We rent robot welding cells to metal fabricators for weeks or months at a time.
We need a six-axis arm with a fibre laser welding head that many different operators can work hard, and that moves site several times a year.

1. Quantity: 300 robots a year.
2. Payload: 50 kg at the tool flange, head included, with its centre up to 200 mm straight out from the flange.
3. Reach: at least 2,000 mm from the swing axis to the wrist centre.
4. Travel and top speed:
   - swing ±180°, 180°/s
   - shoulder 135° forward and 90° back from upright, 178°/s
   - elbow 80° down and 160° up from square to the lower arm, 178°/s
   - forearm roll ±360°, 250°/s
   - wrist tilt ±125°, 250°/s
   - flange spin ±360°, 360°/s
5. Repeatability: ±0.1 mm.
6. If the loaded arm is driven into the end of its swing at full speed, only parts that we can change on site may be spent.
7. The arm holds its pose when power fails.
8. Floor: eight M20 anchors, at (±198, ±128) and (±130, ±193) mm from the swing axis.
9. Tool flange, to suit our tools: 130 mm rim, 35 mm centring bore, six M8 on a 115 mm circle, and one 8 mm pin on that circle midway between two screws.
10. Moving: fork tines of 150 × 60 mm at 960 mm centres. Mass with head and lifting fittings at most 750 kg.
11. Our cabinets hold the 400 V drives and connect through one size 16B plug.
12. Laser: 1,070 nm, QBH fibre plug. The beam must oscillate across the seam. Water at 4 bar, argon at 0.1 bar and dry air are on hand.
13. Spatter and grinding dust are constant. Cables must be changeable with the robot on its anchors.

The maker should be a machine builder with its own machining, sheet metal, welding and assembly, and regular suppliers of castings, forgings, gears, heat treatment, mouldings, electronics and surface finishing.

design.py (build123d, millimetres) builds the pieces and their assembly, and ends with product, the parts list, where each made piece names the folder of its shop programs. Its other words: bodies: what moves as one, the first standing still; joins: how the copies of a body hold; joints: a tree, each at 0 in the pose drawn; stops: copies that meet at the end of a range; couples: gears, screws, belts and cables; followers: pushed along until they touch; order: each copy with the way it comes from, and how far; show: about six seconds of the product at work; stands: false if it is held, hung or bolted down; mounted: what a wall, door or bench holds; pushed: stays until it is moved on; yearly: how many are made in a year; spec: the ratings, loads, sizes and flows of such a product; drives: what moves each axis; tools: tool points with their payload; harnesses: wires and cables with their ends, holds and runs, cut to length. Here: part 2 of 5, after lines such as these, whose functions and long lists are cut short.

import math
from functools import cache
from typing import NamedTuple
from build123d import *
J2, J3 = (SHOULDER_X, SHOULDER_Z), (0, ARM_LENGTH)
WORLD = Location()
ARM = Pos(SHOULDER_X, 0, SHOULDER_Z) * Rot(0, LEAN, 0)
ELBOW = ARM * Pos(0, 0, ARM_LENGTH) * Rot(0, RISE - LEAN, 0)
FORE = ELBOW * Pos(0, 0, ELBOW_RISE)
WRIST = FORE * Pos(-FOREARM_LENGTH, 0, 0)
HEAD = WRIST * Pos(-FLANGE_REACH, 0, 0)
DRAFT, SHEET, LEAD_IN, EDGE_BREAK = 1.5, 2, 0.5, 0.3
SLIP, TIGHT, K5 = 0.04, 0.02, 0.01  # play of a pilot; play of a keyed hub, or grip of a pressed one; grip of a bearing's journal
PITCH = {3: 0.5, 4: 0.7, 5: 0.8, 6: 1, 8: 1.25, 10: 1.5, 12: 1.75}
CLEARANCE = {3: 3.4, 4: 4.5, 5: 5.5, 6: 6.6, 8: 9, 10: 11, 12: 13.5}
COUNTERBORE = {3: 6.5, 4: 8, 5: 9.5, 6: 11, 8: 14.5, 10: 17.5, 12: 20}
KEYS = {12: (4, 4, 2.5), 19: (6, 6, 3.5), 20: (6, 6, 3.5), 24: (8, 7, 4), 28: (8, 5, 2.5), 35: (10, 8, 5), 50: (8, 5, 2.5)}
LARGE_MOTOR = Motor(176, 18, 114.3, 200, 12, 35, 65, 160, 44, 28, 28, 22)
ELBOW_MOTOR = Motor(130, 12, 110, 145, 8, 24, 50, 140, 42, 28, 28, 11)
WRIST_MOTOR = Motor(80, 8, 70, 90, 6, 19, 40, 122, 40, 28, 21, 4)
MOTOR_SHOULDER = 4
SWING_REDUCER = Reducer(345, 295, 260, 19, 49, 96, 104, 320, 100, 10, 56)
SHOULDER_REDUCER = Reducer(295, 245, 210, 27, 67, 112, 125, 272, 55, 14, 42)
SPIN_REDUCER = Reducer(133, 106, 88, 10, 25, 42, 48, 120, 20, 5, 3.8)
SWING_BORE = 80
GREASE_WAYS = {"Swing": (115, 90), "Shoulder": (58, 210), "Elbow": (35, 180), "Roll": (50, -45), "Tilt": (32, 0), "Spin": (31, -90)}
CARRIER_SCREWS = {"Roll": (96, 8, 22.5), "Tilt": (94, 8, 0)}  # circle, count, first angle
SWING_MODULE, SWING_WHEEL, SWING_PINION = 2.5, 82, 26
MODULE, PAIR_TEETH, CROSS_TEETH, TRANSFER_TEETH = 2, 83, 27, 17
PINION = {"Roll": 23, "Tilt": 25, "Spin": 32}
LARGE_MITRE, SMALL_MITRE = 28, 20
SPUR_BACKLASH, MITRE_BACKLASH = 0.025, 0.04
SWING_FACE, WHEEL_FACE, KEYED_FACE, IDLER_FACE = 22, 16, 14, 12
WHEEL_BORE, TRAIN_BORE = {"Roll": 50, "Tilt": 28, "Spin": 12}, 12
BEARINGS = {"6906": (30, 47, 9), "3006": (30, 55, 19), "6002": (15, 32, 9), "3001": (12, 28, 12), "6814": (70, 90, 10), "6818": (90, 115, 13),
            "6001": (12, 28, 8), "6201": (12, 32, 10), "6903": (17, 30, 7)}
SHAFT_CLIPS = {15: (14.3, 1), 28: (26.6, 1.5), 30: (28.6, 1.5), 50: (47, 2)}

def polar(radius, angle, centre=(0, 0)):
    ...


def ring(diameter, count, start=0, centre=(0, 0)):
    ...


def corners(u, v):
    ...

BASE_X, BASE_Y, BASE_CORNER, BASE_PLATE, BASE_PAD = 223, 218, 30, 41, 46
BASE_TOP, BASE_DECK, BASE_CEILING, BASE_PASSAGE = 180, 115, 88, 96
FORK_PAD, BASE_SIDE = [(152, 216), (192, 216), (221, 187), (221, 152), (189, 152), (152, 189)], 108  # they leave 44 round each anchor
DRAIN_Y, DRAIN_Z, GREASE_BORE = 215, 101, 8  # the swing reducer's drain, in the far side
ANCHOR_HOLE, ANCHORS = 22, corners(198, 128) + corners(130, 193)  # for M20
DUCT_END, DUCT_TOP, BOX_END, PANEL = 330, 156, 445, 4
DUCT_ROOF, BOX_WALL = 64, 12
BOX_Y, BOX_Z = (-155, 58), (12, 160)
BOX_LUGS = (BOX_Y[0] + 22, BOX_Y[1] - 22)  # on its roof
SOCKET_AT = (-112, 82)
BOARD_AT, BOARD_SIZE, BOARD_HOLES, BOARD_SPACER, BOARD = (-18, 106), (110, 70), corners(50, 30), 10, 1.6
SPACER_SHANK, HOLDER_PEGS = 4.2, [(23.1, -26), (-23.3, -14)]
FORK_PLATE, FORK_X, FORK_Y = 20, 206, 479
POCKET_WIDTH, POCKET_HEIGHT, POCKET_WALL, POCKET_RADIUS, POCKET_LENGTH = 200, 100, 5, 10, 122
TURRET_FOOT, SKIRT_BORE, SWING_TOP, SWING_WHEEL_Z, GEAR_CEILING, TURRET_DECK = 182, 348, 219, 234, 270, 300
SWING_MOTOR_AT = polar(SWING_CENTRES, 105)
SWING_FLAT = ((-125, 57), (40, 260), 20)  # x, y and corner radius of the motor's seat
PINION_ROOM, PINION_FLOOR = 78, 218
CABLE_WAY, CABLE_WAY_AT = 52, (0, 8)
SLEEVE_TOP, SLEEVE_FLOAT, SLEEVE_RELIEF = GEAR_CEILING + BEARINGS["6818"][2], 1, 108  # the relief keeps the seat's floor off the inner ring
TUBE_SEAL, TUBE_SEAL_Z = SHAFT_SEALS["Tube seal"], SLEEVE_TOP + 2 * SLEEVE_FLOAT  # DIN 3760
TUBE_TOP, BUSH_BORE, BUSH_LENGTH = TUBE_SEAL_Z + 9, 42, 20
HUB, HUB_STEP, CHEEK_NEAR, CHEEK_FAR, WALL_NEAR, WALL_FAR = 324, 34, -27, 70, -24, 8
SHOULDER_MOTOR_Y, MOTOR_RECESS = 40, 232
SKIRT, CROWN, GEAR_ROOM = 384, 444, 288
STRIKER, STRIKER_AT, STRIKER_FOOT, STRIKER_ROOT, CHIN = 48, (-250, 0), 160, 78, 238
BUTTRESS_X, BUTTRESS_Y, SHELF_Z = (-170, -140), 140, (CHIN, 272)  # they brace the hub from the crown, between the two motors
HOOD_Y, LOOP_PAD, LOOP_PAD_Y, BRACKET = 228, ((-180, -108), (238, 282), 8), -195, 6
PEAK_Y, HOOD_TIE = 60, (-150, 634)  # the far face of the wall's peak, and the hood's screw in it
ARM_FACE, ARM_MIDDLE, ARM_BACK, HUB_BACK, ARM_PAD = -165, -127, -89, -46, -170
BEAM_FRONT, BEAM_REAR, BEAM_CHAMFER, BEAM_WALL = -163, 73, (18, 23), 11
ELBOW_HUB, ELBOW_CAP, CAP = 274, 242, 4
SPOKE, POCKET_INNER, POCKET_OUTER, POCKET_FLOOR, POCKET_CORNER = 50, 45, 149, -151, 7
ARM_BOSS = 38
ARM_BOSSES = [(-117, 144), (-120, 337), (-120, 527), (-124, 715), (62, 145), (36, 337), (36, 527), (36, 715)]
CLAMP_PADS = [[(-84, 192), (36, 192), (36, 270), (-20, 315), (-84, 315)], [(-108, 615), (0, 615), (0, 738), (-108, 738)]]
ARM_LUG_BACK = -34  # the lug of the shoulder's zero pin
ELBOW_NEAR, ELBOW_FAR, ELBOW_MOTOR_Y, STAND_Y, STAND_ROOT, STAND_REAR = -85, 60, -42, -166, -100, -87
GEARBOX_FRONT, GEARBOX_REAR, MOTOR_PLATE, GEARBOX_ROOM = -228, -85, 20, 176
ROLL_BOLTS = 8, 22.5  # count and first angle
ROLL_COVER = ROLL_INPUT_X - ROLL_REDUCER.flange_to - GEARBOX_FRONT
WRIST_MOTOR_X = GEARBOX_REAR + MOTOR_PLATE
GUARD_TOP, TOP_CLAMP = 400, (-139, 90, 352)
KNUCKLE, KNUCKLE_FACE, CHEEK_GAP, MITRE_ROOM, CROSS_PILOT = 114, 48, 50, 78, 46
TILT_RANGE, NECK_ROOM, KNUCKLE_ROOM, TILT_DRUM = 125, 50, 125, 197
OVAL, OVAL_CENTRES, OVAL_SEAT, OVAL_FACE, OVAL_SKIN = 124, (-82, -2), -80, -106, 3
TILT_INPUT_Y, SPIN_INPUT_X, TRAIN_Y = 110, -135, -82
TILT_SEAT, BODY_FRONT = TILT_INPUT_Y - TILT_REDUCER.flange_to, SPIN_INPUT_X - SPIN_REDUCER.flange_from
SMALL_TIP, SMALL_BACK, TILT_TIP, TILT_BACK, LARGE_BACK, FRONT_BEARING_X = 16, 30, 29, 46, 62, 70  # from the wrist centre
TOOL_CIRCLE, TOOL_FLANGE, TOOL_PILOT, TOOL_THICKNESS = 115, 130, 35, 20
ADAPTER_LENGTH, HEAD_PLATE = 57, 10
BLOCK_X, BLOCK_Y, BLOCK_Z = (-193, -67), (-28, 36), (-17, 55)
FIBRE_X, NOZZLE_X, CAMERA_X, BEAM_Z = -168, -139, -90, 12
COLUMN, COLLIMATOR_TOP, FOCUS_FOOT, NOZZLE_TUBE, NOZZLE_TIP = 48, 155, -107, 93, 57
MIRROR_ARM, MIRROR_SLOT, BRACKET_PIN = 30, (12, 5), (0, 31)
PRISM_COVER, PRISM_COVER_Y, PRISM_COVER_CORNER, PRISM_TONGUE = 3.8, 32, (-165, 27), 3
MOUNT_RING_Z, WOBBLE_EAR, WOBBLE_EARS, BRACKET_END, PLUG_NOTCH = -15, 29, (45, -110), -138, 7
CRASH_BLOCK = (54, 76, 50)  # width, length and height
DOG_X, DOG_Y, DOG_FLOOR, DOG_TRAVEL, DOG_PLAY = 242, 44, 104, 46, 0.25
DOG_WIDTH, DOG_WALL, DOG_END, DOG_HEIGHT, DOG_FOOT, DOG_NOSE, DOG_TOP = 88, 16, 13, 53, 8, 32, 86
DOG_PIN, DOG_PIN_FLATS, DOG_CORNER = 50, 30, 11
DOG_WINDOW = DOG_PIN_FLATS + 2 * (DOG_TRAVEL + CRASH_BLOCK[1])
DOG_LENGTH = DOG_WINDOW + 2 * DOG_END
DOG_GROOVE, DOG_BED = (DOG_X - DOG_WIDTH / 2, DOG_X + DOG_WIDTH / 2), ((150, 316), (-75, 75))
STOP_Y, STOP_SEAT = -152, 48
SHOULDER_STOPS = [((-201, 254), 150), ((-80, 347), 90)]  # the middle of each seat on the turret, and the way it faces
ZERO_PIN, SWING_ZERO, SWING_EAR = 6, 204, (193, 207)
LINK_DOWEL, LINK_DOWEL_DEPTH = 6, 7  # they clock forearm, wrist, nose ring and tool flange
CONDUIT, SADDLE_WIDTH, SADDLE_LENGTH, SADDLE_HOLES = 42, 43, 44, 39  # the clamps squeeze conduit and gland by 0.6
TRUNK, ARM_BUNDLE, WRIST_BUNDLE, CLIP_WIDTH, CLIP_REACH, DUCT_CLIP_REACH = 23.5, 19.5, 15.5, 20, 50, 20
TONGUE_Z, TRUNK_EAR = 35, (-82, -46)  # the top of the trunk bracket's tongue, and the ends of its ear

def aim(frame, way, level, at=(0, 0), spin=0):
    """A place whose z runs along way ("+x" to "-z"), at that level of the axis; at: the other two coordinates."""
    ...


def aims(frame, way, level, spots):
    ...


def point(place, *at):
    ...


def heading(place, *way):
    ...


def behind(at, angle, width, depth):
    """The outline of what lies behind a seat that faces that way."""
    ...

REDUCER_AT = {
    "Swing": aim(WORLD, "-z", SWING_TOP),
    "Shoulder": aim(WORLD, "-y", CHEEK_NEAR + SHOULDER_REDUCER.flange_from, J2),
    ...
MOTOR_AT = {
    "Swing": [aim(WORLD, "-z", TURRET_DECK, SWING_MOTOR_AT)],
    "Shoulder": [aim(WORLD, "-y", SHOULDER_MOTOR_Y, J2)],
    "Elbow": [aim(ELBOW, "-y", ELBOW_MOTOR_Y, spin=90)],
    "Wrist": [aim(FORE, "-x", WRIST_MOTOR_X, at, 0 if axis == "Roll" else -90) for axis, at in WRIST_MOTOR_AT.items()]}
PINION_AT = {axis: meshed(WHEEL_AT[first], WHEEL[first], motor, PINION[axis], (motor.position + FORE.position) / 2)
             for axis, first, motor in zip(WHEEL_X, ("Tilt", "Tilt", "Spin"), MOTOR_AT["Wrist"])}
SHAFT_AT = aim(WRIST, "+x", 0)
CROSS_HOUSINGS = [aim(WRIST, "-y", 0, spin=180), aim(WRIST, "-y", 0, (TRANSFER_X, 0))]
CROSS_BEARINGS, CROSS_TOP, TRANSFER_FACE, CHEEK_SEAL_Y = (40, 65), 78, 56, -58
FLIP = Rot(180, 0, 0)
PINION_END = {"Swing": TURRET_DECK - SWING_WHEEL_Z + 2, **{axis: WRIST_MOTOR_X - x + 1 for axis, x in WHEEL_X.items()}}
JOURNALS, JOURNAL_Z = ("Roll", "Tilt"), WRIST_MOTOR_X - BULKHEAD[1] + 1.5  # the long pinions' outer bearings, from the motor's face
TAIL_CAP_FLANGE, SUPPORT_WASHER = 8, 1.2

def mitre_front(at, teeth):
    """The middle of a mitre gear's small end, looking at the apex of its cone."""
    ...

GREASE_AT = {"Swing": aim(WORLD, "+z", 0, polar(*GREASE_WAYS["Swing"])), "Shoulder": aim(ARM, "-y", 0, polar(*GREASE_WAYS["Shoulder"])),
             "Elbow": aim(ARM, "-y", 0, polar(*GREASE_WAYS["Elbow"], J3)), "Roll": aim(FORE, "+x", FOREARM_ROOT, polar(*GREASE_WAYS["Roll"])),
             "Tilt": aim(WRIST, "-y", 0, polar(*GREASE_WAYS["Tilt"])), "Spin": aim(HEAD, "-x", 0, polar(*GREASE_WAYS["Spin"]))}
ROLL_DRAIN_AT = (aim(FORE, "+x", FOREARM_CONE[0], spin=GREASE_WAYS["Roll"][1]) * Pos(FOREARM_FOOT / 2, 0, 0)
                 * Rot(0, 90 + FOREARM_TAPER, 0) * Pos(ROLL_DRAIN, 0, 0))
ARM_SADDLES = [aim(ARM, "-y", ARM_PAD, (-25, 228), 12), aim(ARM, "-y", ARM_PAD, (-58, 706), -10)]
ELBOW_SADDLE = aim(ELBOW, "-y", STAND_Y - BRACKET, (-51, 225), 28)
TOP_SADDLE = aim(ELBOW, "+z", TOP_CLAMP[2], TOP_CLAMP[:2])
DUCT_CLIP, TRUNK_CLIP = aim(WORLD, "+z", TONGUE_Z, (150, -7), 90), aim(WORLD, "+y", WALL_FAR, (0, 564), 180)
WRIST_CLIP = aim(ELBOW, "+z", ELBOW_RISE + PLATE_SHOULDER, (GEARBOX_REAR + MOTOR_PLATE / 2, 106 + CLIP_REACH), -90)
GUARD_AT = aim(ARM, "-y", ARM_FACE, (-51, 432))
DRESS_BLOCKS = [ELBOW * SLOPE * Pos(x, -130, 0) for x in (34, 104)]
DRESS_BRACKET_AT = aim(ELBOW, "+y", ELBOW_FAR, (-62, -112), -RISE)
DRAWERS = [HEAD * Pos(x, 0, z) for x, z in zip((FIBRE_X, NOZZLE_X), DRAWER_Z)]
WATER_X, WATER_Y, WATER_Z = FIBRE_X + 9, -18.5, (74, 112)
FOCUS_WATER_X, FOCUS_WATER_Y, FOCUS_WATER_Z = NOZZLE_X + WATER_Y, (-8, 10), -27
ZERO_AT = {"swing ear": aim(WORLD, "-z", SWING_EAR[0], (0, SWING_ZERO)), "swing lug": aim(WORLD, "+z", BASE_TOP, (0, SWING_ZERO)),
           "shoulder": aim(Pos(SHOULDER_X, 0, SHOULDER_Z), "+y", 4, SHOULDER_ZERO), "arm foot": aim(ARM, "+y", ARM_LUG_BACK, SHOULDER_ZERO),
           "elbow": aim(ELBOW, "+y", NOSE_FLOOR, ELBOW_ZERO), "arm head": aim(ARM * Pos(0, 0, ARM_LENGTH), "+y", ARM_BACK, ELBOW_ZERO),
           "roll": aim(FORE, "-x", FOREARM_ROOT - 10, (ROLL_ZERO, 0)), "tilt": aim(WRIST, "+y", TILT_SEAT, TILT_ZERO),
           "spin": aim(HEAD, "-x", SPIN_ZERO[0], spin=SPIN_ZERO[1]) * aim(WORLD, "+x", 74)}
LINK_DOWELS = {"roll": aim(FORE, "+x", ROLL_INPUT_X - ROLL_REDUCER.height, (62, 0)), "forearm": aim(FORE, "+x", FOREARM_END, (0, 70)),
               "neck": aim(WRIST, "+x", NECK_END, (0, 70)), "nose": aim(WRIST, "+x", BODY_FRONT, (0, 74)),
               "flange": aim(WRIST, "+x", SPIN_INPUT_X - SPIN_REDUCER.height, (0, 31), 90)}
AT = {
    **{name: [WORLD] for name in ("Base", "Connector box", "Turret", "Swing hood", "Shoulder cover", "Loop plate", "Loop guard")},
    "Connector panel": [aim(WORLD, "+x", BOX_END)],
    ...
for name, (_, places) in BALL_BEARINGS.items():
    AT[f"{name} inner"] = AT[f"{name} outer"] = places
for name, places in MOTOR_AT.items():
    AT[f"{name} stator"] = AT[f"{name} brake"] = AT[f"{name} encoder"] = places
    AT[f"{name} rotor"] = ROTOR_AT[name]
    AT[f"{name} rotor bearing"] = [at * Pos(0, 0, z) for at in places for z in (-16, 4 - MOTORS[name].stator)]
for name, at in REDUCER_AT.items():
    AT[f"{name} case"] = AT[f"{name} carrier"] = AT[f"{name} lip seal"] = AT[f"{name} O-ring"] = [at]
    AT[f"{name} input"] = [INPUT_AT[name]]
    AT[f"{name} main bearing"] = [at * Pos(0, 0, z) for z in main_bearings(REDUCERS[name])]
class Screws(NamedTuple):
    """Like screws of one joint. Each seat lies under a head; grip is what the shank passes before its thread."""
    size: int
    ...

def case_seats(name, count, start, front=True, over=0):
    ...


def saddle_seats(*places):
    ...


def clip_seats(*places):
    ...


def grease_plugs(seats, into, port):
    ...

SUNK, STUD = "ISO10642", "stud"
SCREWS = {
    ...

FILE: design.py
    "Arm clamp screw": Screws(6, 10, SHEET, saddle_seats(*ARM_SADDLES) + aims(GUARD_AT, "+z", SHEET, corners(48, 50)), ("Cable guard",), "Lower arm"),
    "Elbow case screw": Screws(10, 45, 25, case_seats("Elbow", 12, 15), ("Elbow case",), "Elbow housing"),
    "Elbow motor screw": Screws(8, 25, 12, aims(MOTOR_AT["Elbow"][0], "-z", -12, ring(ELBOW_MOTOR.circle, 4, 45)), (), "Elbow housing"),
    "Elbow grease plug": grease_plugs([aim(ELBOW, "+x", 116, (-54, 0))], "Elbow housing", 66),
    "Elbow drain plug": grease_plugs([aim(ARM, "-y", ARM_FACE - 2, polar(*GREASE_WAYS["Elbow"], J3))], "Lower arm", 28),
    "Roll case screw": Screws(8, 35, 16, case_seats("Roll", *ROLL_BOLTS), ("Roll case",), "Elbow housing"),
    "Roll cover screw": Screws(4, 20, ROLL_COVER, case_seats("Roll", 4, 45, over=ROLL_COVER), ("Roll cover",), "Roll case", kind=SUNK),
    "Forearm screw": Screws(8, 70, 53, aims(REDUCER_AT["Roll"], "-z", 11, ring(*CARRIER_SCREWS["Roll"])), ("Roll carrier",), "Forearm", 12),
    "Roll drain plug": grease_plugs([ROLL_DRAIN_AT], "Forearm", 23),
    "Motor plate screw": Screws(8, 35, MOTOR_PLATE, aims(FORE, "+x", WRIST_MOTOR_X, [(-97, 95), (107, 88), (105, -93), (-100, -50)]), ("Motor plate",), "Elbow housing"),
    "Gearbox grease plug": grease_plugs(aims(FORE, "+x", WRIST_MOTOR_X, [(-75, 0), (60, -50)]), "Motor plate", 24),
    "Tail screw": Screws(6, 12, 1.9, [AT["Tail washer"][0] * Pos(0, 0, 1.6)], (), "Inner shaft"),
    "Tail cap screw": Screws(4, 16, TAIL_CAP_FLANGE, aims(AT["Tail cap"][0], "+z", TAIL_CAP_FLANGE, ring(44, 3, 90)), ("Tail cap",), "Motor plate"),
    "Stay screw": Screws(8, 35, MOTOR_PLATE, aims(ELBOW, "-x", GEARBOX_REAR, [(0, 367), (0, 387)]), ("Motor plate",), "Guard stay"),
    "Guard top screw": Screws(6, 12, SHEET, aims(ELBOW, "+z", GUARD_TOP, [(x, 0) for x in (50, 170)]), ("Rear guard",), "Guard stay"),
    "Wrist motor screw": Screws(6, 20, 8, [seat for at in MOTOR_AT["Wrist"] for seat in aims(at, "-z", -8, ring(WRIST_MOTOR.circle, 4, 45))], (), "Motor plate"),
    "Journal screw": Screws(6, 65, JOURNAL_Z + 0.5 - WRIST_MOTOR.shaft_length, [PINION_AT[axis] * Pos(0, 0, JOURNAL_Z + 0.5) for axis in JOURNALS], (), "Wrist rotor"),
    "Spin pinion screw": Screws(6, 20, PINION_END["Spin"] + 4 - WRIST_MOTOR.shaft_length, [AT["Pinion washer"][0] * Pos(0, 0, 4)], (), "Wrist rotor"),
    "Rear guard screw": Screws(6, 16, SHEET, aims(ELBOW, "+z", GUARD_TOP, [(-75, y) for y in (-15, 45)]), ("Rear guard",), "Motor plate"),
    "Elbow cover screw": Screws(6, 16, SHEET, aims(ELBOW, "+y", ELBOW_FAR + SHEET, [(-193, 90), (-140, 3)]), ("Elbow cover",), "Elbow housing"),
    "Dress block screw": Screws(5, 12, SHEET, [seat for at in DRESS_BLOCKS for seat in aims(at, "-z", -SHEET, [(0, -18), (0, 18)])], ("Elbow cover",), "Dress block"),
    "Dress bracket screw": Screws(6, 20, BRACKET, aims(DRESS_BRACKET_AT, "+z", BRACKET, [(22, -18), (44, 12)]), ("Dress bracket",), "Elbow housing"),
    "Clamp plate screw": Screws(4, 16, BRACKET, aims(ELBOW, "-y", STAND_Y - BRACKET, [(-101, 172), (-101, 225), (-140, 272)]), ("Clamp plate",), "Elbow housing", kind=SUNK),
    "Elbow clamp screw": Screws(6, 8, SHEET, saddle_seats(ELBOW_SADDLE), (), "Clamp plate"),
    "Wrist clip screw": Screws(6, 12, SHEET, clip_seats(WRIST_CLIP), (), "Motor plate"),
    "Top clamp screw": Screws(6, 10, SHEET, saddle_seats(TOP_SADDLE), (), "Elbow housing"),
    "Wrist screw": Screws(8, 90, 73, [at * Pos(0, 0, 3) for at in AT["Wrist washer"]], ("Forearm", "Shaft cartridge"), "Wrist housing"),
    "Tilt carrier screw": Screws(8, 65, 50, aims(WRIST, "+y", KNUCKLE_FACE + 50, ring(*CARRIER_SCREWS["Tilt"])[1:]), ("Tilt carrier",), "Wrist housing", 13),
    "Tilt case screw": Screws(6, 30, 16, case_seats("Tilt", 12, 15, False), ("Tilt case",), "Wrist body"),
    "Tilt cap screw": Screws(5, 30, 20, aims(AT["Tilt cap"][0], "+z", 20, ring(174, 6)), ("Tilt cap",), "Wrist body", 22),
    "Tilt grease plug": grease_plugs([aim(WRIST, "+z", KNUCKLE / 2 - 1), aim(WRIST, "-z", 1 - KNUCKLE / 2)], "Wrist housing", 40),
    "Tilt drain plug": grease_plugs([aim(WRIST, "+z", TILT_DRUM / 2 - 0.5, (0, TILT_SEAT + 23))], "Tilt cap", 20),
    "Spin drain plug": grease_plugs([GREASE_AT["Spin"] * Pos(0, 0, -1)], "Tool flange", TOOL_THICKNESS),
    "Spin grease plug": grease_plugs(aims(WRIST, "+y", TILT_SEAT, [(-115, z) for z in (-18, 18)]), "Wrist body", 60),
    "Train grease plug": grease_plugs([aim(WRIST, "+z", OVAL / 2, (-70, TRAIN_Y - 10)), aim(WRIST, "+x", OVAL_CENTRES[1] + OVAL / 2 - 1, (TRAIN_Y - 10, 0))], "Oval cover", 22),
    "Cross housing screw": Screws(6, 35, 23, aims(CROSS_HOUSINGS[0], "+z", KNUCKLE_FACE + 23, ring(56, 3)), ("Cross housing",), "Wrist housing", 8),
    "Transfer housing screw": Screws(6, 30, 15, aims(CROSS_HOUSINGS[1], "+z", TRANSFER_FACE + 15, ring(56, 3)), ("Transfer housing",), "Wrist body", 8),
    "Gear screw": Screws(4, 10, 2.2, [at * Pos(0, 0, 2) for at in AT["Gear washer"]], (), "Cross shaft"),
    **{f"{shaft.split()[0]} mitre screw": Screws(4, 10, SMALL_TIP + 2.5 - mitre_front(WORLD, SMALL_MITRE).position.Z,
                                                 [AT["Mitre washer"][k] * Pos(0, 0, 2.5) for k in copies], (), shaft)
       for shaft, copies in (("Inner shaft", [0]), ("Cross shaft", [1, 2]), ("Spin input", [3]))},
    "Tilt mitre screw": Screws(6, 12, TILT_TIP + 2 - mitre_front(WORLD, LARGE_MITRE).position.Z, [AT["Tilt washer"][0] * Pos(0, 0, 2)], (), "Tilt input"),
    "Mitre set screw": Screws(5, 6, 0, [aim(SHAFT_AT, "+y", 20, (0, LARGE_BACK - 9))], (), "Shaft mitre", kind="ISO4026", port=9),
    "Idler screw": Screws(5, 35, 23.2, [AT["Idler washer"][0] * Pos(0, 0, 1.2)], (), "Wrist body"),
    "Oval cover screw": Screws(4, 30, 21.5, aims(WRIST, "-y", OVAL_SEAT - 21.5, [(x - 42, z) for x, z in corners(79, 38) + [(0, 54), (0, -54)]]), ("Oval cover",), "Wrist body", 5),
    "Spin case screw": Screws(6, 35, 23, case_seats("Spin", 8, 22.5, over=8), ("Spin case", "Nose ring"), "Wrist body"),
    "Flange screw": Screws(8, 20, 8, aims(REDUCER_AT["Spin"], "+z", SPIN_REDUCER.height + 8, ring(62, 6)), ("Tool flange",), "Spin carrier", 10),
    "Adapter screw": Screws(8, 20, 6, aims(HEAD, "-x", -6, ring(TOOL_CIRCLE, 6, 30)), ("Adapter",), "Tool flange", 22, port=8 + TOOL_THICKNESS),
    "Bracket screw": Screws(6, 16, 3.5, aims(HEAD, "-x", -ADAPTER_LENGTH - 3.5, corners(21, 21)), ("Head bracket",), "Adapter", 7),
    "Block screw": Screws(5, 20, HEAD_PLATE, aims(HEAD, "+y", BLOCK_Y[1] + HEAD_PLATE, [(-130, -8), (-105, -8), (-80, -8), (-80, 18)]), ("Head bracket",), "Mirror block"),
    "Wobble screw": Screws(4, 12, 4, aims(AT["Wobble unit"][0], "+z", 4, [polar(WOBBLE_EAR, a) for a in WOBBLE_EARS]), ("Wobble unit",), "Mirror block"),
    "Prism cover screw": Screws(3, 10, PRISM_COVER, aims(HEAD, "+y", PRISM_COVER_Y + PRISM_COVER, [(-158, 41), (-72.5, 32.5), (-72.5, 49.5)]),
                                ("Prism cover",), "Mirror block", kind=SUNK),
    "Lid screw": Screws(3, 8, SHEET, aims(HEAD, "-x", BLOCK_X[0] - SHEET, [(y + 4, z + 19) for y, z in corners(20, 18)]), ("Front lid",), "Mirror block"),
    "Collimator screw": Screws(5, 100, 92, aims(HEAD, "+z", BLOCK_Z[1] + 92, [(FIBRE_X - 18, 18), (FIBRE_X + 18, -18)]), ("Collimator block",), "Mirror block", 9),
    "Focus screw": Screws(5, 90, 82, aims(HEAD, "-z", BLOCK_Z[0] - 82, [(NOZZLE_X - 18, -18), (NOZZLE_X + 18, 18)]), ("Focus block",), "Mirror block", 9),
    "Upper drawer screw": Screws(3, 12, 8, aims(DRAWERS[0], "-x", -COLUMN / 2 - 8, [(-11, 11), (11, 11)]), ("Window drawer",), "Collimator block"),
    "Lower drawer screw": Screws(3, 12, 8, aims(DRAWERS[1], "-x", -COLUMN / 2 - 8, [(-11, 11), (11, 11)]), (), "Focus block"),
    "Water plug": Screws(6, 6, 0, [aim(HEAD, "-z", BLOCK_Z[1] + PLUG_NOTCH, (WATER_X, WATER_Y))], (), "Collimator block", kind="ISO4026",
                         port=WATER_Z[1] - BLOCK_Z[1] - PLUG_NOTCH + 2),
    "Focus water plug": Screws(6, 6, 0, [aim(HEAD, "+y", COLUMN / 2, (FOCUS_WATER_X, FOCUS_WATER_Z))], (), "Focus block", kind="ISO4026",
                               port=COLUMN / 2 - FOCUS_WATER_Y[0] + 5),
    "Mirror screw": Screws(4, 12, MIRROR_SLOT[1] - 0.5, [AT["Fixed mirror"][0] * Pos(MIRROR_ARM - 8, 0, -0.5)], ("Fixed mirror",), "Mirror block", kind=SUNK),
}
AT.update({name: s.seats for name, s in SCREWS.items()})


# ================================================================ features
ADD, CUT, KEEP = Mode.ADD, Mode.SUBTRACT, Mode.INTERSECT
STANDING = (Align.CENTER, Align.CENTER, Align.MIN)
HANGING = (Align.CENTER, Align.CENTER, Align.MAX)


def across(axis, level):
    """The sketch plane across an axis: it takes (y, z), (x, z) or (x, y)."""
    return {"x": Plane.YZ.offset(level), "y": Plane.XZ.offset(-level), "z": Plane.XY.offset(level)}[axis]


def outline(points):
    """A polygon; a third number rounds that corner."""
    clockwise = sum(a[0] * b[1] - a[1] * b[0] for a, b in zip(points, [*points[1:], points[0]])) < 0
    with BuildSketch(mode=Mode.PRIVATE) as sketch:
        Polygon(*[p[:2] for p in (points[::-1] if clockwise else points)], align=None)
        for u, v, radius in (p for p in points if len(p) > 2 and p[2]):
            fillet(sketch.vertices().sort_by_distance((u, v, 0))[0], radius)
    return sketch.sketch.face()


def oblong(us, vs, radius=0):
    return [(us[0], vs[0], radius), (us[1], vs[0], radius), (us[1], vs[1], radius), (us[0], vs[1], radius)]


def stadium(first, last, width):
    with BuildSketch(mode=Mode.PRIVATE) as sketch:
        with Locations(((first + last) / 2, 0)):
            SlotCenterToCenter(last - first, width)
    return sketch.sketch.face()


def prism(axis, shape, start, end, draft=0, mode=ADD):
    """Extrudes an outline along an axis; with draft it narrows toward the end."""
    face = across(axis, start) * (shape if isinstance(shape, Face) else outline(shape))
    way = Vector(*((end - start) * (axis == a) for a in "xyz")).normalized()
    return extrude(face if face.normal_at().dot(way) > 0 else -face, abs(end - start), taper=draft, mode=mode)


def block(xs, ys, zs, mode=ADD):
    return prism("z", oblong(xs, ys), *zs, mode=mode)


def turned(profile, axis="z", at=(0, 0), mode=ADD):
    """Revolves a profile of (radius, level) about an axis."""
    place = aim(WORLD, "+" + axis, 0, at)
    return revolve(place * (Plane.XZ * outline(profile)), Axis(place.position, heading(place, 0, 0, 1)), mode=mode)


def drum(axis, d, start, end, at=(0, 0), draft=0, mode=ADD):
    tip = d / 2 - abs(end - start) * math.tan(math.radians(draft))
    return turned([(0, start), (d / 2, start), (tip, end), (0, end)], axis, at, mode)


class Seat(NamedTuple):
    """A round milled recess; a fit has a lead-in."""
    axis: str
    d: float
    mouth: float
    floor: float
    at: tuple = (0, 0)
    fit: bool = True


class Drilled(NamedTuple):
    """A hole from its mouth inward, reamed or tapped to size over a length."""
    name: str
    mouth: Location
    d: float
    depth: float
    size: float = 0
    length: float = 0
    pitch: float = 0
    through: bool = False


SEATS, DRILLED = {}, {}


def dowel_holes(way, level, spots, length):
    """Reamed 8 H7; the drill runs on a little."""
    return [Drilled("Dowel", mouth, 7.8, length + 1, 8, length) for mouth in aims(WORLD, way, level, spots)]


def zero_hole(piece, pin, start, length, through=True):
    """Reamed H7 for a gauge pin, from so far along it."""
    mouth = AT[piece][0].inverse() * ZERO_AT[pin] * Pos(0, 0, -start)
    return [Drilled("Zero pin", mouth, ZERO_PIN - 0.2, length, ZERO_PIN, length, through=through)]


def link_dowel_hole(piece, joint, outer):
    """Reamed H7, in the piece nearer the tool or in the one behind it."""
    mouth = AT[piece][0].inverse() * LINK_DOWELS[joint] * (WORLD if outer else FLIP)
    return [Drilled("Link dowel", mouth, LINK_DOWEL - 0.2, LINK_DOWEL_DEPTH, LINK_DOWEL, LINK_DOWEL_DEPTH)]


def tapped_holes(name, way, level, spots, size, length, depth=0):
    pitch = PITCH[size]
    return [Drilled(name, mouth, tap_drill(size, pitch), depth or length + 2, size, length, pitch) for mouth in aims(WORLD, way, level, spots)]


def seats_and_holes(piece):
    for axis, d, mouth, floor, at, fit in SEATS.get(piece, {}).values():
        rim = [(d / 2 + LEAD_IN, mouth), (d / 2, mouth + math.copysign(LEAD_IN, floor - mouth))] if fit else [(d / 2, mouth)]
        turned([(0, mouth), *rim, (d / 2, floor), (0, floor)], axis, at, CUT)
    for hole in DRILLED.get(piece, ()):
        with Locations(hole.mouth):
            Cylinder(hole.d / 2, hole.depth, align=HANGING, mode=CUT)
            if hole.size:
                Cylinder(hole.size / 2, hole.length, align=HANGING, mode=CUT)
    screw_holes(piece)


def stepped(start, outside, inside=(), edge=LEAD_IN):
    """The profile of a turned piece from steps of (diameter, up to level), with its outer corners chamfered."""
    def side(steps, sign):
        points, low = [], start
        for k, (d, high) in enumerate(steps):
            first = d and (k == 0 or sign * (d - steps[k - 1][0]) > 2 * edge + 0.9)
            last = d and (k == len(steps) - 1 or sign * (d - steps[k + 1][0]) > 2 * edge + 0.9)
            points += [(d / 2 - sign * edge, low), (d / 2, low + edge)] if first else [(d / 2, low)]
            points += [(d / 2, high - edge), (d / 2 - sign * edge, high)] if last else [(d / 2, high)]
            low = high
        return points
    return side(outside, 1) + side(inside or [(0, outside[-1][1])], -1)[::-1]


def band(inner, outer, start, end, mode=ADD):
    return turned(oblong((inner / 2, outer / 2), (start, end)), mode=mode)


def clip_groove(d, face, way, table=SHAFT_CLIPS):
    """Root diameter and both flanks of a circlip's groove; the clip bears on the flank at face."""
    root, thickness = table[d]
    return root, *sorted((face, face + way * (thickness + 0.1)))


def groove(d, root, low, high):
    band(*sorted((root, d + math.copysign(1, d - root))), low, high, CUT)


def keyway_top(d):
    _, height, depth = KEYS[d]
    return d / 2 + height - depth + 0.3


def keyway(d, start, end):
    block((0, keyway_top(d)), (-KEYS[d][0] / 2, KEYS[d][0] / 2), (start, end), CUT)


def key_shape(d, middle, length):
    width = KEYS[d][0]
    return Pos(0, middle) * Rot(0, 0, 90) * stadium((width - length) / 2, (length - width) / 2, width)


def keyseat_shape(d, middle, length):
    """The spin train's keys are square-ended and bear over their whole length; their seats run out at the shaft's end."""
    return key_shape(d, middle, length + KEYS[d][0] * (d == TRAIN_BORE))


def keyseat(d, middle, length):
    prism("x", keyseat_shape(d, middle, length), d / 2 - KEYS[d][2], d, mode=CUT)


def fitted_key(d, middle, length):
    _, height, depth = KEYS[d]
    prism("x", key_shape(d, middle, length), d / 2 - depth, d / 2 + height - depth)


def tap_drill(size, pitch):
    return round(size - pitch + 0.01, 1)


def seats_on(piece, screws):
    return [AT[piece][0].inverse() * seat for seat in screws.seats]


def screw_holes(piece):
    """Drills, sinks and taps a piece for all the screws that pass it or end in it."""
    for s in SCREWS.values():
        shapes, r = [], CLEARANCE[s.size] / 2
        if piece in s.through and s.kind == SUNK:
            rim = 1.12 * s.size
            shapes.append([(0, 0), (rim, 0), (r, r - rim), (r, -s.grip), (0, -s.grip)])
        elif piece in s.through:
            rim = COUNTERBORE[s.size] / 2
            top = [(0, s.sink), (rim, s.sink), (rim, 0)] if s.sink else [(0, 0)]
            shapes.append([*top, (r, 0), (r, -s.grip), (0, -s.grip)])
        if piece == s.into:
            core, mouth, end = tap_drill(s.size, s.pitch) / 2, (5 if s.port else 0.5) - s.grip, -s.grip - s.tapped
            floor = -s.port if s.port else end - math.ceil(2 * s.pitch)
            shapes.append([(0, mouth), (s.size / 2, mouth), (s.size / 2, end), (core, end), (core, floor), (0, floor)])
        for profile in shapes:
            tool = turned(profile, mode=Mode.PRIVATE)
            with Locations(*seats_on(piece, s)):
                add(tool, mode=CUT)


def half_gap(module, teeth, radius, backlash):
    """Half the angle between two involute flanks of 20 degrees, at that radius."""
    pitch, pressure = module * teeth / 2, math.radians(20)
    roll = math.acos(min(1, pitch * math.cos(pressure) / radius))
    return math.degrees((math.pi * module / 2 + backlash) / (2 * pitch) - math.tan(pressure) + pressure + math.tan(roll) - roll)


def tooth_gap(module, teeth, backlash):
    """One gap, about the x axis."""
    pitch = module * teeth / 2
    root, tip = pitch - 1.25 * module, pitch + 1.15 * module
    foot = max(root, pitch * math.cos(math.radians(20)))
    flank = [polar(r, half_gap(module, teeth, r, backlash)) for r in (foot, (3 * foot + 2 * tip) / 5, tip)]
    floor = polar(root, half_gap(module, teeth, foot, backlash))
    with BuildSketch(mode=Mode.PRIVATE) as sketch:
        with BuildLine():
            ThreePointArc(*flank)
            if foot > root:
                Line(floor, flank[0])
            Line(flank[2], (tip + module, 0))
            mirror(about=Plane.XZ)
            Line(floor, (floor[0], -floor[1]))
        make_face()
    return sketch.sketch.face()


def tip_diameter(module, teeth):
    return module * (teeth + 2)


def spur_teeth(module, teeth, start, end):
    gap = prism("z", tooth_gap(module, teeth, SPUR_BACKLASH * module), start, end, mode=Mode.PRIVATE)
    with PolarLocations(0, teeth, 180 / teeth):
        add(gap, mode=CUT)


def plate(plane, points, thickness=SHEET):
    extrude(plane * outline(points), thickness, dir=plane.z_dir)
    return plane


def flange(plane, start, end, angle, shape, thickness=SHEET):
    """Bends a flange off the edge start-end, outward to the left of it, with an inner radius of one and a half sheets.
    shape: its length, or its outline from the start of the edge. Gives the flange's plane."""
    first, last = (plane.from_local_coords(p) for p in (start, end))
    width, radius = (last - first).length, 1.5 * thickness
    edge = Plane(first, last - first, plane.z_dir).location
    height = thickness + radius if angle > 0 else -radius
    hinge = Axis(point(edge, 0, 0, height), heading(edge, math.copysign(1, angle), 0, 0))
    revolve(edge * (Plane.XZ * outline(oblong((0, width), (0, thickness)))), hinge, abs(angle))
    leaf = Plane(edge * Pos(0, 0, height) * Rot(angle, 0, 0) * Pos(0, 0, -height))
    return plate(leaf, shape if isinstance(shape, list) else oblong((0, width), (0, shape)), thickness)


def brushed(cover):
    """A bent sheet with the edges of its outline broken on both sides."""
    with BuildPart() as sheet:
        add(cover)
        sides = [face for face in sheet.faces() if not any(math.isclose(edge.length, SHEET, abs_tol=0.001) for edge in face.edges())]
        edges = [edge for face in sides for edge in face.outer_wire().edges()]
        chamfer([edge for edge in edges if edges.count(edge) == 1], EDGE_BREAK)
    return sheet.part


# ================================================================ base
def fork_pads():
    return [[(x * sx, y * sy) for x, y in FORK_PAD] for sx, sy in corners(1, 1)]

@cache
def base_skin():
    x, y, c = BASE_X, BASE_Y, BASE_CORNER
    with BuildPart() as skin:
        prism("z", [(x, y - c), (x - c, y), (c - x, y), (-x, y - c), (-x, c - y), (c - x, -y), (x - c, -y), (x, c - y)], 0, BASE_PLATE, DRAFT)
        turned([(0, 30), (210, 30), (210, 40), (197, 44, 8), (193, BASE_TOP), (0, BASE_TOP)])
        prism("z", oblong((-BASE_SIDE, BASE_SIDE), (1 - y, y - 1)), BASE_PLATE - 5, 134, DRAFT)
        prism("z", oblong((150, DUCT_END + 5), (-48, 48)), 0, DUCT_TOP, 1)
        prism("z", oblong(*DOG_BED, 8), 0, DUCT_TOP, 1)
        prism("z", oblong((DOG_GROOVE[1] + 2, DUCT_END + 2), (-44, 44), 6), 150, BASE_TOP, DRAFT)
        prism("z", oblong((-14, 14), (SKIRT / 2 - 6, SWING_ZERO + 10), 3), 130, BASE_TOP, DRAFT)  # the lug of the swing's zero pin
        prism("z", oblong((-216, -176), (63, 75), 3), BASE_PLATE - 1, 52, DRAFT)  # the rib at the drum's foot
        for pad in fork_pads():
            prism("z", pad, BASE_PLATE - 1, BASE_PAD, DRAFT)
    return skin.part


@cache
def base_room():
    """The cable room under the deck, and its duct to the connector box"""
    with BuildPart() as room:
        turned([(0, -3), (162, -3), (158, BASE_CEILING, 10), (0, BASE_CEILING)])
        prism("z", oblong((100, DUCT_END + 8), (-30, 30)), -3, DUCT_ROOF, DRAFT)
    return room.part


SEATS["Base"] = {"swing carrier": Seat("z", SWING_REDUCER.carrier, BASE_DECK + 4, BASE_DECK),
                 "cable passage": Seat("z", BASE_PASSAGE, BASE_DECK, BASE_CEILING - 1, fit=False),
                 "dog pin": Seat("z", DOG_PIN, DOG_FLOOR, DUCT_ROOF - 1, (DOG_X, 0))}
DRILLED["Base"] = [Drilled("Anchor", mouth, ANCHOR_HOLE, BASE_PLATE, through=True) for mouth in aims(WORLD, "-z", 0, ANCHORS)]
DRILLED["Base"] += [Drilled("Drain", GREASE_AT["Swing"] * Pos(0, 0, BASE_DECK), GREASE_BORE + 2, BASE_DECK - DRAIN_Z + 6), *zero_hole("Base", "swing lug", 0, 12, False)]


def make_base():
    with BuildPart() as base:
        add(base_skin())
        add(base_room(), mode=CUT)
        add(base_well(), mode=CUT)
        add(foot_relief(), mode=CUT)
        block((DUCT_END, DUCT_END + 10), (-60, 60), (0, 200), CUT)
        block(DOG_GROOVE, DOG_BED[1], (DOG_FLOOR, BASE_TOP), CUT)
        block((DOG_GROOVE[0] - DOG_FOOT, DOG_GROOVE[1] + DOG_FOOT), DOG_BED[1], (DOG_FLOOR, DOG_FLOOR + DOG_FOOT), CUT)
        seats_and_holes("Base")
    return base.part


DOG_SIDE = DOG_WIDTH / 2 - DOG_PLAY
DOG_PLAN = corners(DOG_SIDE + DOG_FOOT - DOG_PLAY, DOG_LENGTH / 2)
DOG_OPENING = [(x, y, DOG_CORNER) for x, y in corners(DOG_WIDTH / 2 - DOG_WALL, DOG_WINDOW / 2)]
DOG_PIN_PROFILE = stepped(DUCT_ROOF - DOG_FLOOR, [(DOG_PIN + 3 * TIGHT, 0), (CRASH_BLOCK[0], DOG_HEIGHT - 1)])


def make_swing_dog():
    """The turret's striker pushes it along the base's T-slot until a buffer meets the pin, just past half a turn each way"""
    with BuildPart() as dog:
        prism("z", DOG_PLAN, 0, DOG_FOOT - DOG_PLAY)
        prism("z", corners(DOG_SIDE, DOG_LENGTH / 2), 0, DOG_HEIGHT)
        prism("z", corners(DOG_SIDE, DOG_NOSE / 2), DOG_HEIGHT, DOG_TOP)
        prism("z", DOG_OPENING, 0, DOG_HEIGHT + 2 * DOG_PLAY, mode=CUT)
        screw_holes("Swing dog")
    return dog.part


def make_dog_pin():
    """Pressed into the base; its flats take the swing buffers"""
    with BuildPart() as pin:
        turned(DOG_PIN_PROFILE)
        for side in (-1, 1):
            block((-DOG_PIN, DOG_PIN), (side * DOG_PIN_FLATS / 2, side * DOG_PIN), (-LEAD_IN, DOG_HEIGHT), CUT)
    return pin.part


def make_trunk_bracket():
    """Holds the trunk's lower clip deep in the duct, and comes out with it through the connector box"""
    knee, tip = DUCT_END + BOX_WALL + 2.5 * BRACKET, DUCT_CLIP.position.X - CLIP_WIDTH / 2
    near, far = TRUNK_EAR
    with BuildPart() as bracket:
        tongue = plate(Plane.XY.offset(TONGUE_Z - BRACKET), [(tip, -20, 4), (knee + 6, -20, 4), (knee + 6, far + 8), (knee, far + 2), (knee, near),
                                                            (knee + 26, near, 4), (knee + 26, 20, 4), (tip, 20, 4)], BRACKET)
        flange(tongue, (knee, near), (knee, far), 90, [(0, 0), (far - near, 0), (far - near, 24, 4), (0, 24, 4)], BRACKET)
        screw_holes("Trunk bracket")
    return bracket.part


def base_well():
    """The well of the swing reducer"""
    with BuildPart() as well:
        turned([(0, BASE_TOP + 5), (178, BASE_TOP + 5), (175, BASE_DECK + 4, 6), (0, BASE_DECK + 4)])
    return well.part


def foot_relief():
    with BuildPart() as relief:
        prism("z", oblong((-240, -185), (-121, 121)), -4, 10, 3)
    return relief.part


@cache
def box_skin():
    (y0, y1), (z0, z1) = BOX_Y, BOX_Z
    with BuildPart() as box:
        prism("x", oblong(BOX_Y, BOX_Z, 10), BOX_END, BOX_END - 26, DRAFT)
        prism("x", oblong((y0 + 2, y1 - 2), (z0 + 2, z1 - 2), 8), BOX_END, DUCT_END, 1)
        prism("x", oblong((y0 - 7, y0 + 5), (35, 126)), BOX_END, BOX_END - 48, DRAFT)
        prism("y", [(DUCT_END, 114), (DUCT_END + 56, 170), (DUCT_END, 170)], y0, y1, mode=CUT)
        for y in BOX_LUGS:
            prism("x", oblong((y - 10, y + 10), (z1 - 8, z1 + 2), 2), BOX_END, BOX_END - 44, DRAFT)
    return box.part


def box_room():
    (y0, y1), (z0, z1) = BOX_Y, BOX_Z
    with BuildPart() as room:
        prism("x", oblong((y0 + 12, y1 - 10), (z0 + 13, z1 - 13), 10), BOX_END + 4, DUCT_END + BOX_WALL, DRAFT)
        prism("y", [(DUCT_END, 100), (DUCT_END + 70, 170), (DUCT_END, 170)], y0, y1, mode=CUT)
    return room.part


BOX_WINDOW = oblong((-28, 28), (28, 100), 11)
SOCKET_WINDOW = oblong((SOCKET_AT[0] - 18, SOCKET_AT[0] + 18), (SOCKET_AT[1] - 43, SOCKET_AT[1] + 43), 2)  # size 16B cut-out


def make_connector_box():
    with BuildPart() as box:
        add(box_skin())
        add(box_room(), mode=CUT)
        prism("x", BOX_WINDOW, DUCT_END, DUCT_END + BOX_WALL + 1, mode=CUT)
        screw_holes("Connector box")
    return box.part


DRILLED["Connector panel"] = [Drilled("Spacer", Pos(BOARD_AT[0] + u, BOARD_AT[1] + v, PANEL), 4, PANEL, SPACER_SHANK, PANEL, through=True) for u, v in BOARD_HOLES]


def make_connector_panel():
    with BuildPart() as panel:
        prism("z", oblong(BOX_Y, BOX_Z, 10), 0, PANEL)
        prism("z", SOCKET_WINDOW, 0, PANEL, mode=CUT)
        seats_and_holes("Connector panel")
    return panel.part


def make_encoder_board():
    """Fans the encoder lines out, and feeds their backup pins from a lithium cell"""
    with BuildPart() as board:
        Box(*BOARD_SIZE, BOARD, align=STANDING)
        with Locations(*BOARD_HOLES):
            Hole(1.6)
        with Locations(*HOLDER_PEGS):
            Hole(1.3)
    return board.part


def make_fork_rail():
    half = [(130, 250, 10), (152, 228, 10), (152, 190, 3), (187, 155, 3), (234, 155, 3), (266, 200, 3), (266, 295, 3), (236, 325, 3)]
    with BuildPart() as rail:
        prism("z", half + [(-x, y, r) for x, y, r in half[::-1]], 0, FORK_PLATE)
        screw_holes("Fork rail")
    return rail.part


def make_fork_arm():
    with BuildPart() as arm:
        prism("z", [(30, 256, 3), (50, 290, 3), (50, 552, 3), (-50, 552, 3), (-50, 290, 3), (-30, 256, 3)], 0, FORK_PLATE)
    return arm.part


def make_fork_pocket():
    with BuildPart() as pocket:
        with BuildSketch(Plane.YZ):
            RectangleRounded(POCKET_WIDTH, POCKET_HEIGHT, POCKET_RADIUS)
            RectangleRounded(POCKET_WIDTH - 2 * POCKET_WALL, POCKET_HEIGHT - 2 * POCKET_WALL, POCKET_RADIUS - POCKET_WALL, mode=CUT)
        extrude(amount=POCKET_LENGTH / 2, both=True)
    return pocket.part


# ================================================================ turret
CABLE_TUBE_BORE, CABLE_TUBE_LENGTH = 67, TUBE_TOP - BASE_DECK
CABLE_TUBE = stepped(0, [(104 - SLIP, 4), (SWING_BORE - 2 * SLIP, 16), (TUBE_SEAL[0], CABLE_TUBE_LENGTH)], [(CABLE_TUBE_BORE, CABLE_TUBE_LENGTH)], 1)
TUBE_RING_Z = 10
TUBE_GROOVE = (SWING_BORE - 4, TUBE_RING_Z - 1.7, TUBE_RING_Z + 1.7)
TUBE_BUSH = [*stepped(0, [(CABLE_TUBE_BORE + 0.1, BUSH_LENGTH)], edge=1)[:-2], (BUSH_BORE / 2, BUSH_LENGTH, 8), (BUSH_BORE / 2, 0, 8)]


def make_tube_bush():
    """Centres the trunk at each end of the cable tube, and keeps it off the iron"""
    return plain_turned(TUBE_BUSH)


def make_cable_tube():
    """Lines the swing reducer's bore"""
    with BuildPart() as tube:
        turned(CABLE_TUBE)
        groove(SWING_BORE, *TUBE_GROOVE)
    return tube.part


def turret_braces():
    """A buttress up the wall's far side and a shelf under the hub; with wall and hub they close a box on the crown"""
    with BuildPart() as buttress:
        prism("y", oblong(BUTTRESS_X, (SHELF_Z[1] - 10, 560)), 0, BUTTRESS_Y, DRAFT)
        prism("x", [(0, 250), (BUTTRESS_Y, 250), (BUTTRESS_Y, 300), (CHEEK_FAR - 4, 366), (PEAK_Y - 8, 560), (0, 570)], *BUTTRESS_X, mode=KEEP)
        drum("y", HUB + 12, BUTTRESS_Y + 1, CHEEK_FAR - 4, J2, DRAFT, CUT)
    with BuildPart() as braces:
        prism("y", oblong((-294, BUTTRESS_X[1]), SHELF_Z), 0, BUTTRESS_Y, DRAFT)
        prism("z", [(-300, CHEEK_FAR - 8), (BUTTRESS_X[0], BUTTRESS_Y), (-300, BUTTRESS_Y)], *SHELF_Z, mode=CUT)
        add(buttress.part)
    return braces.part


@cache
def turret_skin():
    wall = [(-415, 340), (-372, 286, 60), (-290, 258), (-160, 258), (-160, 285), (184, 285), (176, 440, 30), (108, 506, 30), (-164, 640), (-300, 560)]
    chin = [(-324, 304), (-294, CHIN)]
    peak = [(-222, 570), (-166, 654), (-138, 648), (-138, 500), (-180, 500)]
    crown = oblong((-240, 240), (150, 310))
    with BuildPart() as skin:
        prism("y", crown, 0, 240, DRAFT)
        prism("y", crown, 0, -240, DRAFT)
        turned([(0, TURRET_FOOT), (SKIRT / 2, TURRET_FOOT), (SKIRT / 2, 238, 4), (CROWN / 2, 248), (CROWN / 2, 275), (150, 312), (0, 312)], mode=KEEP)
        prism("y", oblong((-128, 58), (250, 310)), 0, HOOD_Y, DRAFT)
        prism("y", oblong(*LOOP_PAD), 0, LOOP_PAD_Y, DRAFT)
        for end in (WALL_NEAR, WALL_FAR):
            prism("y", wall, 0, end, DRAFT)
        for end in (WALL_NEAR, PEAK_Y):
            prism("y", peak, 0, end, DRAFT)
        for d, end in ((HUB, CHEEK_NEAR), (HUB, HUB_STEP), (HUB - 16, CHEEK_FAR)):
            drum("y", d, 0, end, J2, DRAFT)
        prism("y", oblong((124, 160), (368, 452)), WALL_NEAR + 1, WALL_NEAR - 6, DRAFT)
        prism("y", oblong((-12, 12), SWING_EAR, 3), SKIRT / 2 - 6, SWING_ZERO + 10, DRAFT)  # the ear of the swing's zero pin
        for end in (-16, 4):  # the lug of the shoulder's zero pin
            prism("y", [polar(r, a, J2) for r, a in ((155, 112), (180, 113), (180, 128), (155, 129))], 0, end, DRAFT)
        prism("y", [*chin, (-150, CHIN), (-150, 300), (-215, 345)], 0, WALL_NEAR, DRAFT)
        prism("y", [*chin, (-252, CHIN), (-252, 310)], 0, CHEEK_FAR - 4, DRAFT)
        prism("y", oblong((-290, -170), (CHIN, CHIN + 24), 6), 0, -STRIKER_ROOT / 2 - 3, DRAFT)
        turned([(0, STRIKER_FOOT), (STRIKER / 2 - 7, STRIKER_FOOT + 1), (STRIKER / 2, STRIKER_FOOT + 9), (STRIKER / 2, 208, 40),
                (STRIKER_ROOT / 2, CHIN + 2), (0, CHIN + 2)], at=STRIKER_AT)
        add(turret_braces())
        for at, angle in SHOULDER_STOPS:
            prism("y", behind(at, angle, STOP_SEAT, 75), 0, STOP_Y, DRAFT)
    return skin.part


@cache
def turret_room():
    """The gear room and the cable's way up the wall"""
    with BuildPart() as room:
        turned([(0, TURRET_FOOT), (GEAR_ROOM / 2, TURRET_FOOT), (GEAR_ROOM / 2 - 3, GEAR_CEILING, 6), (0, GEAR_CEILING)])
        drum("z", CABLE_WAY, GEAR_CEILING - 1, 640, CABLE_WAY_AT)
    return room.part


SWING_SEAT = SWING_TOP - SWING_REDUCER.flange_from
SEATS["Turret"] = {
    "skirt": Seat("z", SKIRT_BORE, TURRET_FOOT, SWING_SEAT, fit=False),
    "swing reducer": Seat("z", SWING_REDUCER.body, SWING_SEAT, SWING_TOP + 2),
    "sleeve bearing": Seat("z", BEARINGS["6818"][1], GEAR_CEILING, SLEEVE_TOP + SLEEVE_FLOAT),
    "sleeve relief": Seat("z", SLEEVE_RELIEF, SLEEVE_TOP + SLEEVE_FLOAT, TUBE_SEAL_Z, fit=False),
    "tube seal": Seat("z", TUBE_SEAL[1], TUBE_SEAL_Z, TUBE_SEAL_Z + TUBE_SEAL[2]),
    "swing motor": Seat("z", LARGE_MOTOR.pilot, TURRET_DECK, TURRET_DECK - 5, SWING_MOTOR_AT),
    "pinion room": Seat("z", PINION_ROOM, TURRET_DECK - 5, PINION_FLOOR, SWING_MOTOR_AT, False),
    "shoulder reducer": Seat("y", SHOULDER_REDUCER.body, CHEEK_NEAR, 2, J2),
    "motor recess": Seat("y", MOTOR_RECESS, CHEEK_FAR, SHOULDER_MOTOR_Y, J2, False),
    "shoulder motor": Seat("y", LARGE_MOTOR.pilot, SHOULDER_MOTOR_Y, 1, J2)}
DRILLED["Turret"] = zero_hole("Turret", "swing ear", 0, SWING_EAR[1] - SWING_EAR[0]) + zero_hole("Turret", "shoulder", 0, 20)


def make_turret():
    with BuildPart() as turret:
        add(turret_skin())
        add(turret_room(), mode=CUT)
        prism("z", oblong(*SWING_FLAT), TURRET_DECK, TURRET_DECK + 15, mode=CUT)
        seats_and_holes("Turret")
    return turret.part


def wheel_blank(module, teeth, width, hole):
    return stepped(0, [(tip_diameter(module, teeth), width)], [(hole, width)])


def pinion_blank(axis):
    module, teeth, face, motor = pinion_sizes(axis)
    end = PINION_END[axis]
    return stepped(MOTOR_SHOULDER, [(motor.shaft + 15, end - face), (tip_diameter(module, teeth), end)], [(motor.shaft, end)])


def pinion_sizes(axis):
    return (SWING_MODULE, SWING_PINION, SWING_FACE + 4, LARGE_MOTOR) if axis == "Swing" else (MODULE, PINION[axis], WHEEL_FACE + 2, WRIST_MOTOR)


def pinion(axis):
    """A motor's pinion on its keyed sleeve, measured from the motor's face"""
    module, teeth, face, motor = pinion_sizes(axis)
    with BuildPart() as gear:
        turned(pinion_blank(axis))
        spur_teeth(module, teeth, PINION_END[axis] - face, PINION_END[axis])
        keyway(motor.shaft, 0, PINION_END[axis])
    return gear.part


def keyed_wheel(teeth, width, hole):
    with BuildPart() as gear:
        turned(wheel_blank(MODULE, teeth, width, hole))
        spur_teeth(MODULE, teeth, 0, width)
        keyway(hole, 0, width)
    return gear.part


SWING_WHEEL_BORE = 95


def make_swing_wheel():
    with BuildPart() as gear:
        turned(wheel_blank(SWING_MODULE, SWING_WHEEL, SWING_FACE, SWING_WHEEL_BORE))
        spur_teeth(SWING_MODULE, SWING_WHEEL, 0, SWING_FACE)
        screw_holes("Swing wheel")
    return gear.part


def make_swing_pinion():
    return pinion("Swing")


def bent_swing_hood():
    edge, tab = HOOD_Y - 3, PEAK_Y + SHEET + 3
    with BuildPart() as hood:
        top = plate(Plane.XY.offset(659), [(-164, 74), (-161, 74), (-161, tab), (-125, tab), (-125, 74), (52, 74), (52, edge),
                                           (-160, edge), (-160, edge - 3), (-164, edge - 3)])
        flange(top, (-125, tab), (-161, tab), -90, 34)
        flange(top, (-164, 74), (-164, edge - 3), -54, 128)
        flange(top, (-160, edge), (52, edge), -90, [(0, 0), (212, 0), (212, 394, 8), (40, 394, 8), (0, 100)])
        drum("y", 12, HOOD_Y, HOOD_Y + SHEET, HOOD_TIE, mode=CUT)  # lets the key through to the tab's screw
        screw_holes("Swing hood")
    return hood.part


def make_swing_hood():
    return brushed(bent_swing_hood())


def make_shoulder_cover():
    near, length = CHEEK_FAR + 5, 204
    with BuildPart() as cover:
        front = plate(Plane((-392, near, 352), (0, 0, 1), (-1, 0, 0)), oblong((0, 136), (0, length)))
        slant = flange(front, (136, length), (136, 0), -45, 72)
        top = flange(slant, (0, 72), (length, 72), -45, 132)
        flange(front, (130, 0), (4, 0), 90, [(0, 0), (126, 0), (104, 52, 6), (0, 52, 6)])
        flange(top, (length, 95), (length, 30), 90, [(0, 0), (65, 0), (65, 52, 6), (0, 52, 6)])
        screw_holes("Shoulder cover")
    return cover.part


def make_loop_plate():
    with BuildPart() as carrier:
        prism("y", [(-286, 214, 4), (-140, 214, 4), (-116, 244, 4), (-116, 294, 6), (-40, 294, 4), (-40, 340, 4),
                    (-126, 340, 6), (-140, 360, 6), (-166, 376, 6), (-274, 276, 4)], LOOP_PAD_Y, LOOP_PAD_Y - BRACKET)
        screw_holes("Loop plate")
    return carrier.part


def make_loop_guard():
    toe = (-253, 214)
    brow = polar(54, 76, toe)
    with BuildPart() as guard:
        side = plate(across("y", LOOP_PAD_Y - BRACKET - 56), [toe, (-140, 214, 3), (-140, 320, 3), polar(6, -14, brow), brow])
        front = flange(side, toe, brow, -90, 48)
        flange(front, (0, 48), (54, 48), 90, 23)
        screw_holes("Loop guard")
    return guard.part


def channel(width, height, length):
    """A strap over the conduit, which runs along y."""
    half, drop = width / 2 - 3, height - 8
    top = plate(Plane.XY.offset(height), oblong((-half, half), (-length / 2, length / 2)))
    for side in (1, -1):
        leg = flange(top, (side * half, side * length / 2), (side * half, -side * length / 2), -90, drop)
        flange(leg, (0, drop), (length, drop), 90, [(0, 0), (length, 0), (length, 21, 3), (0, 21, 3)])


def make_saddle():
    with BuildPart() as saddle:
        channel(SADDLE_WIDTH, CONDUIT, SADDLE_LENGTH)
        screw_holes("Saddle")
    return saddle.part


# ================================================================ lower arm
def beam_section(wall=0):
    front, rear, near, far = BEAM_FRONT + wall, BEAM_REAR - wall, ARM_FACE + wall, ARM_BACK - wall
    dx, dy = (c - 0.6 * wall for c in BEAM_CHAMFER)
    return [(front, ARM_MIDDLE), (front + 0.4, near + dy), (front + dx, near), (rear - dx, near), (rear - 0.4, near + dy),
            (rear, ARM_MIDDLE), (rear - 0.4, far - dy), (rear - dx, far), (front + dx, far), (front + 0.4, far - dy)]


def hub_pocket(play=0):
    """The field between two spokes, about the x axis."""
    with BuildSketch(mode=Mode.PRIVATE) as field:
        apex = ((SPOKE / 2 + play) / math.sin(math.radians(60)), 0)
        Polygon(apex, polar(400, -60, apex), polar(400, 60, apex), align=None)
        Circle(POCKET_OUTER - play, mode=KEEP)
        Rectangle(2 * (POCKET_INNER + play), HUB, mode=CUT)
        fillet(field.vertices(), POCKET_CORNER - play)
    return field.sketch.face()


@cache
def arm_skin():
    lugs = [([(-150, -30), (-190, 106), (-176, 146), (-140, 150)], -142, -112),
            ([(-150, 742), (-196, 772), (-150, 812), (-110, 812)], -150, -104),
            ([(60, 728), (104, 747), (103, 800), (60, 800)], -160, -120)]
    with BuildPart() as skin:
        prism("z", beam_section(), 0, 830)
        prism("x", [(ARM_FACE - 1, 798), (ARM_MIDDLE, 800), (ARM_BACK + 1, 798), (ARM_BACK + 1, 840), (ARM_FACE - 1, 840)], -200, 100, mode=CUT)
        prism("y", [(-170, -1), (-150, -1), (-150, 20), (-170, 70)], ARM_FACE, ARM_BACK, mode=CUT)
        for end in (ARM_FACE, HUB_BACK):
            drum("y", HUB, ARM_MIDDLE, end, draft=DRAFT)
        for end in (ARM_FACE, ARM_BACK):
            drum("y", ELBOW_HUB, ARM_MIDDLE, end, J3, DRAFT)
        drum("y", ELBOW_CAP, ARM_FACE + 1, ARM_FACE - 2, J3, DRAFT)
        for points, *ends in lugs:  # strikers
            for end in ends:
                prism("y", points, ARM_MIDDLE, end, DRAFT)
        for at in ARM_BOSSES:
            drum("y", ARM_BOSS, ARM_MIDDLE, ARM_PAD + 1, at, DRAFT)
        prism("y", [polar(r, a) for r, a in ((155, 115), (183, 116.5), (183, 124.5), (155, 126))], ARM_MIDDLE, ARM_LUG_BACK, DRAFT)
        for pad in CLAMP_PADS:
            prism("y", pad, ARM_FACE + 1, ARM_PAD, DRAFT)
        turned([(0, HUB_BACK), (152, HUB_BACK), (149, -121, 8), (0, -121)], "y", mode=CUT)
    return skin.part
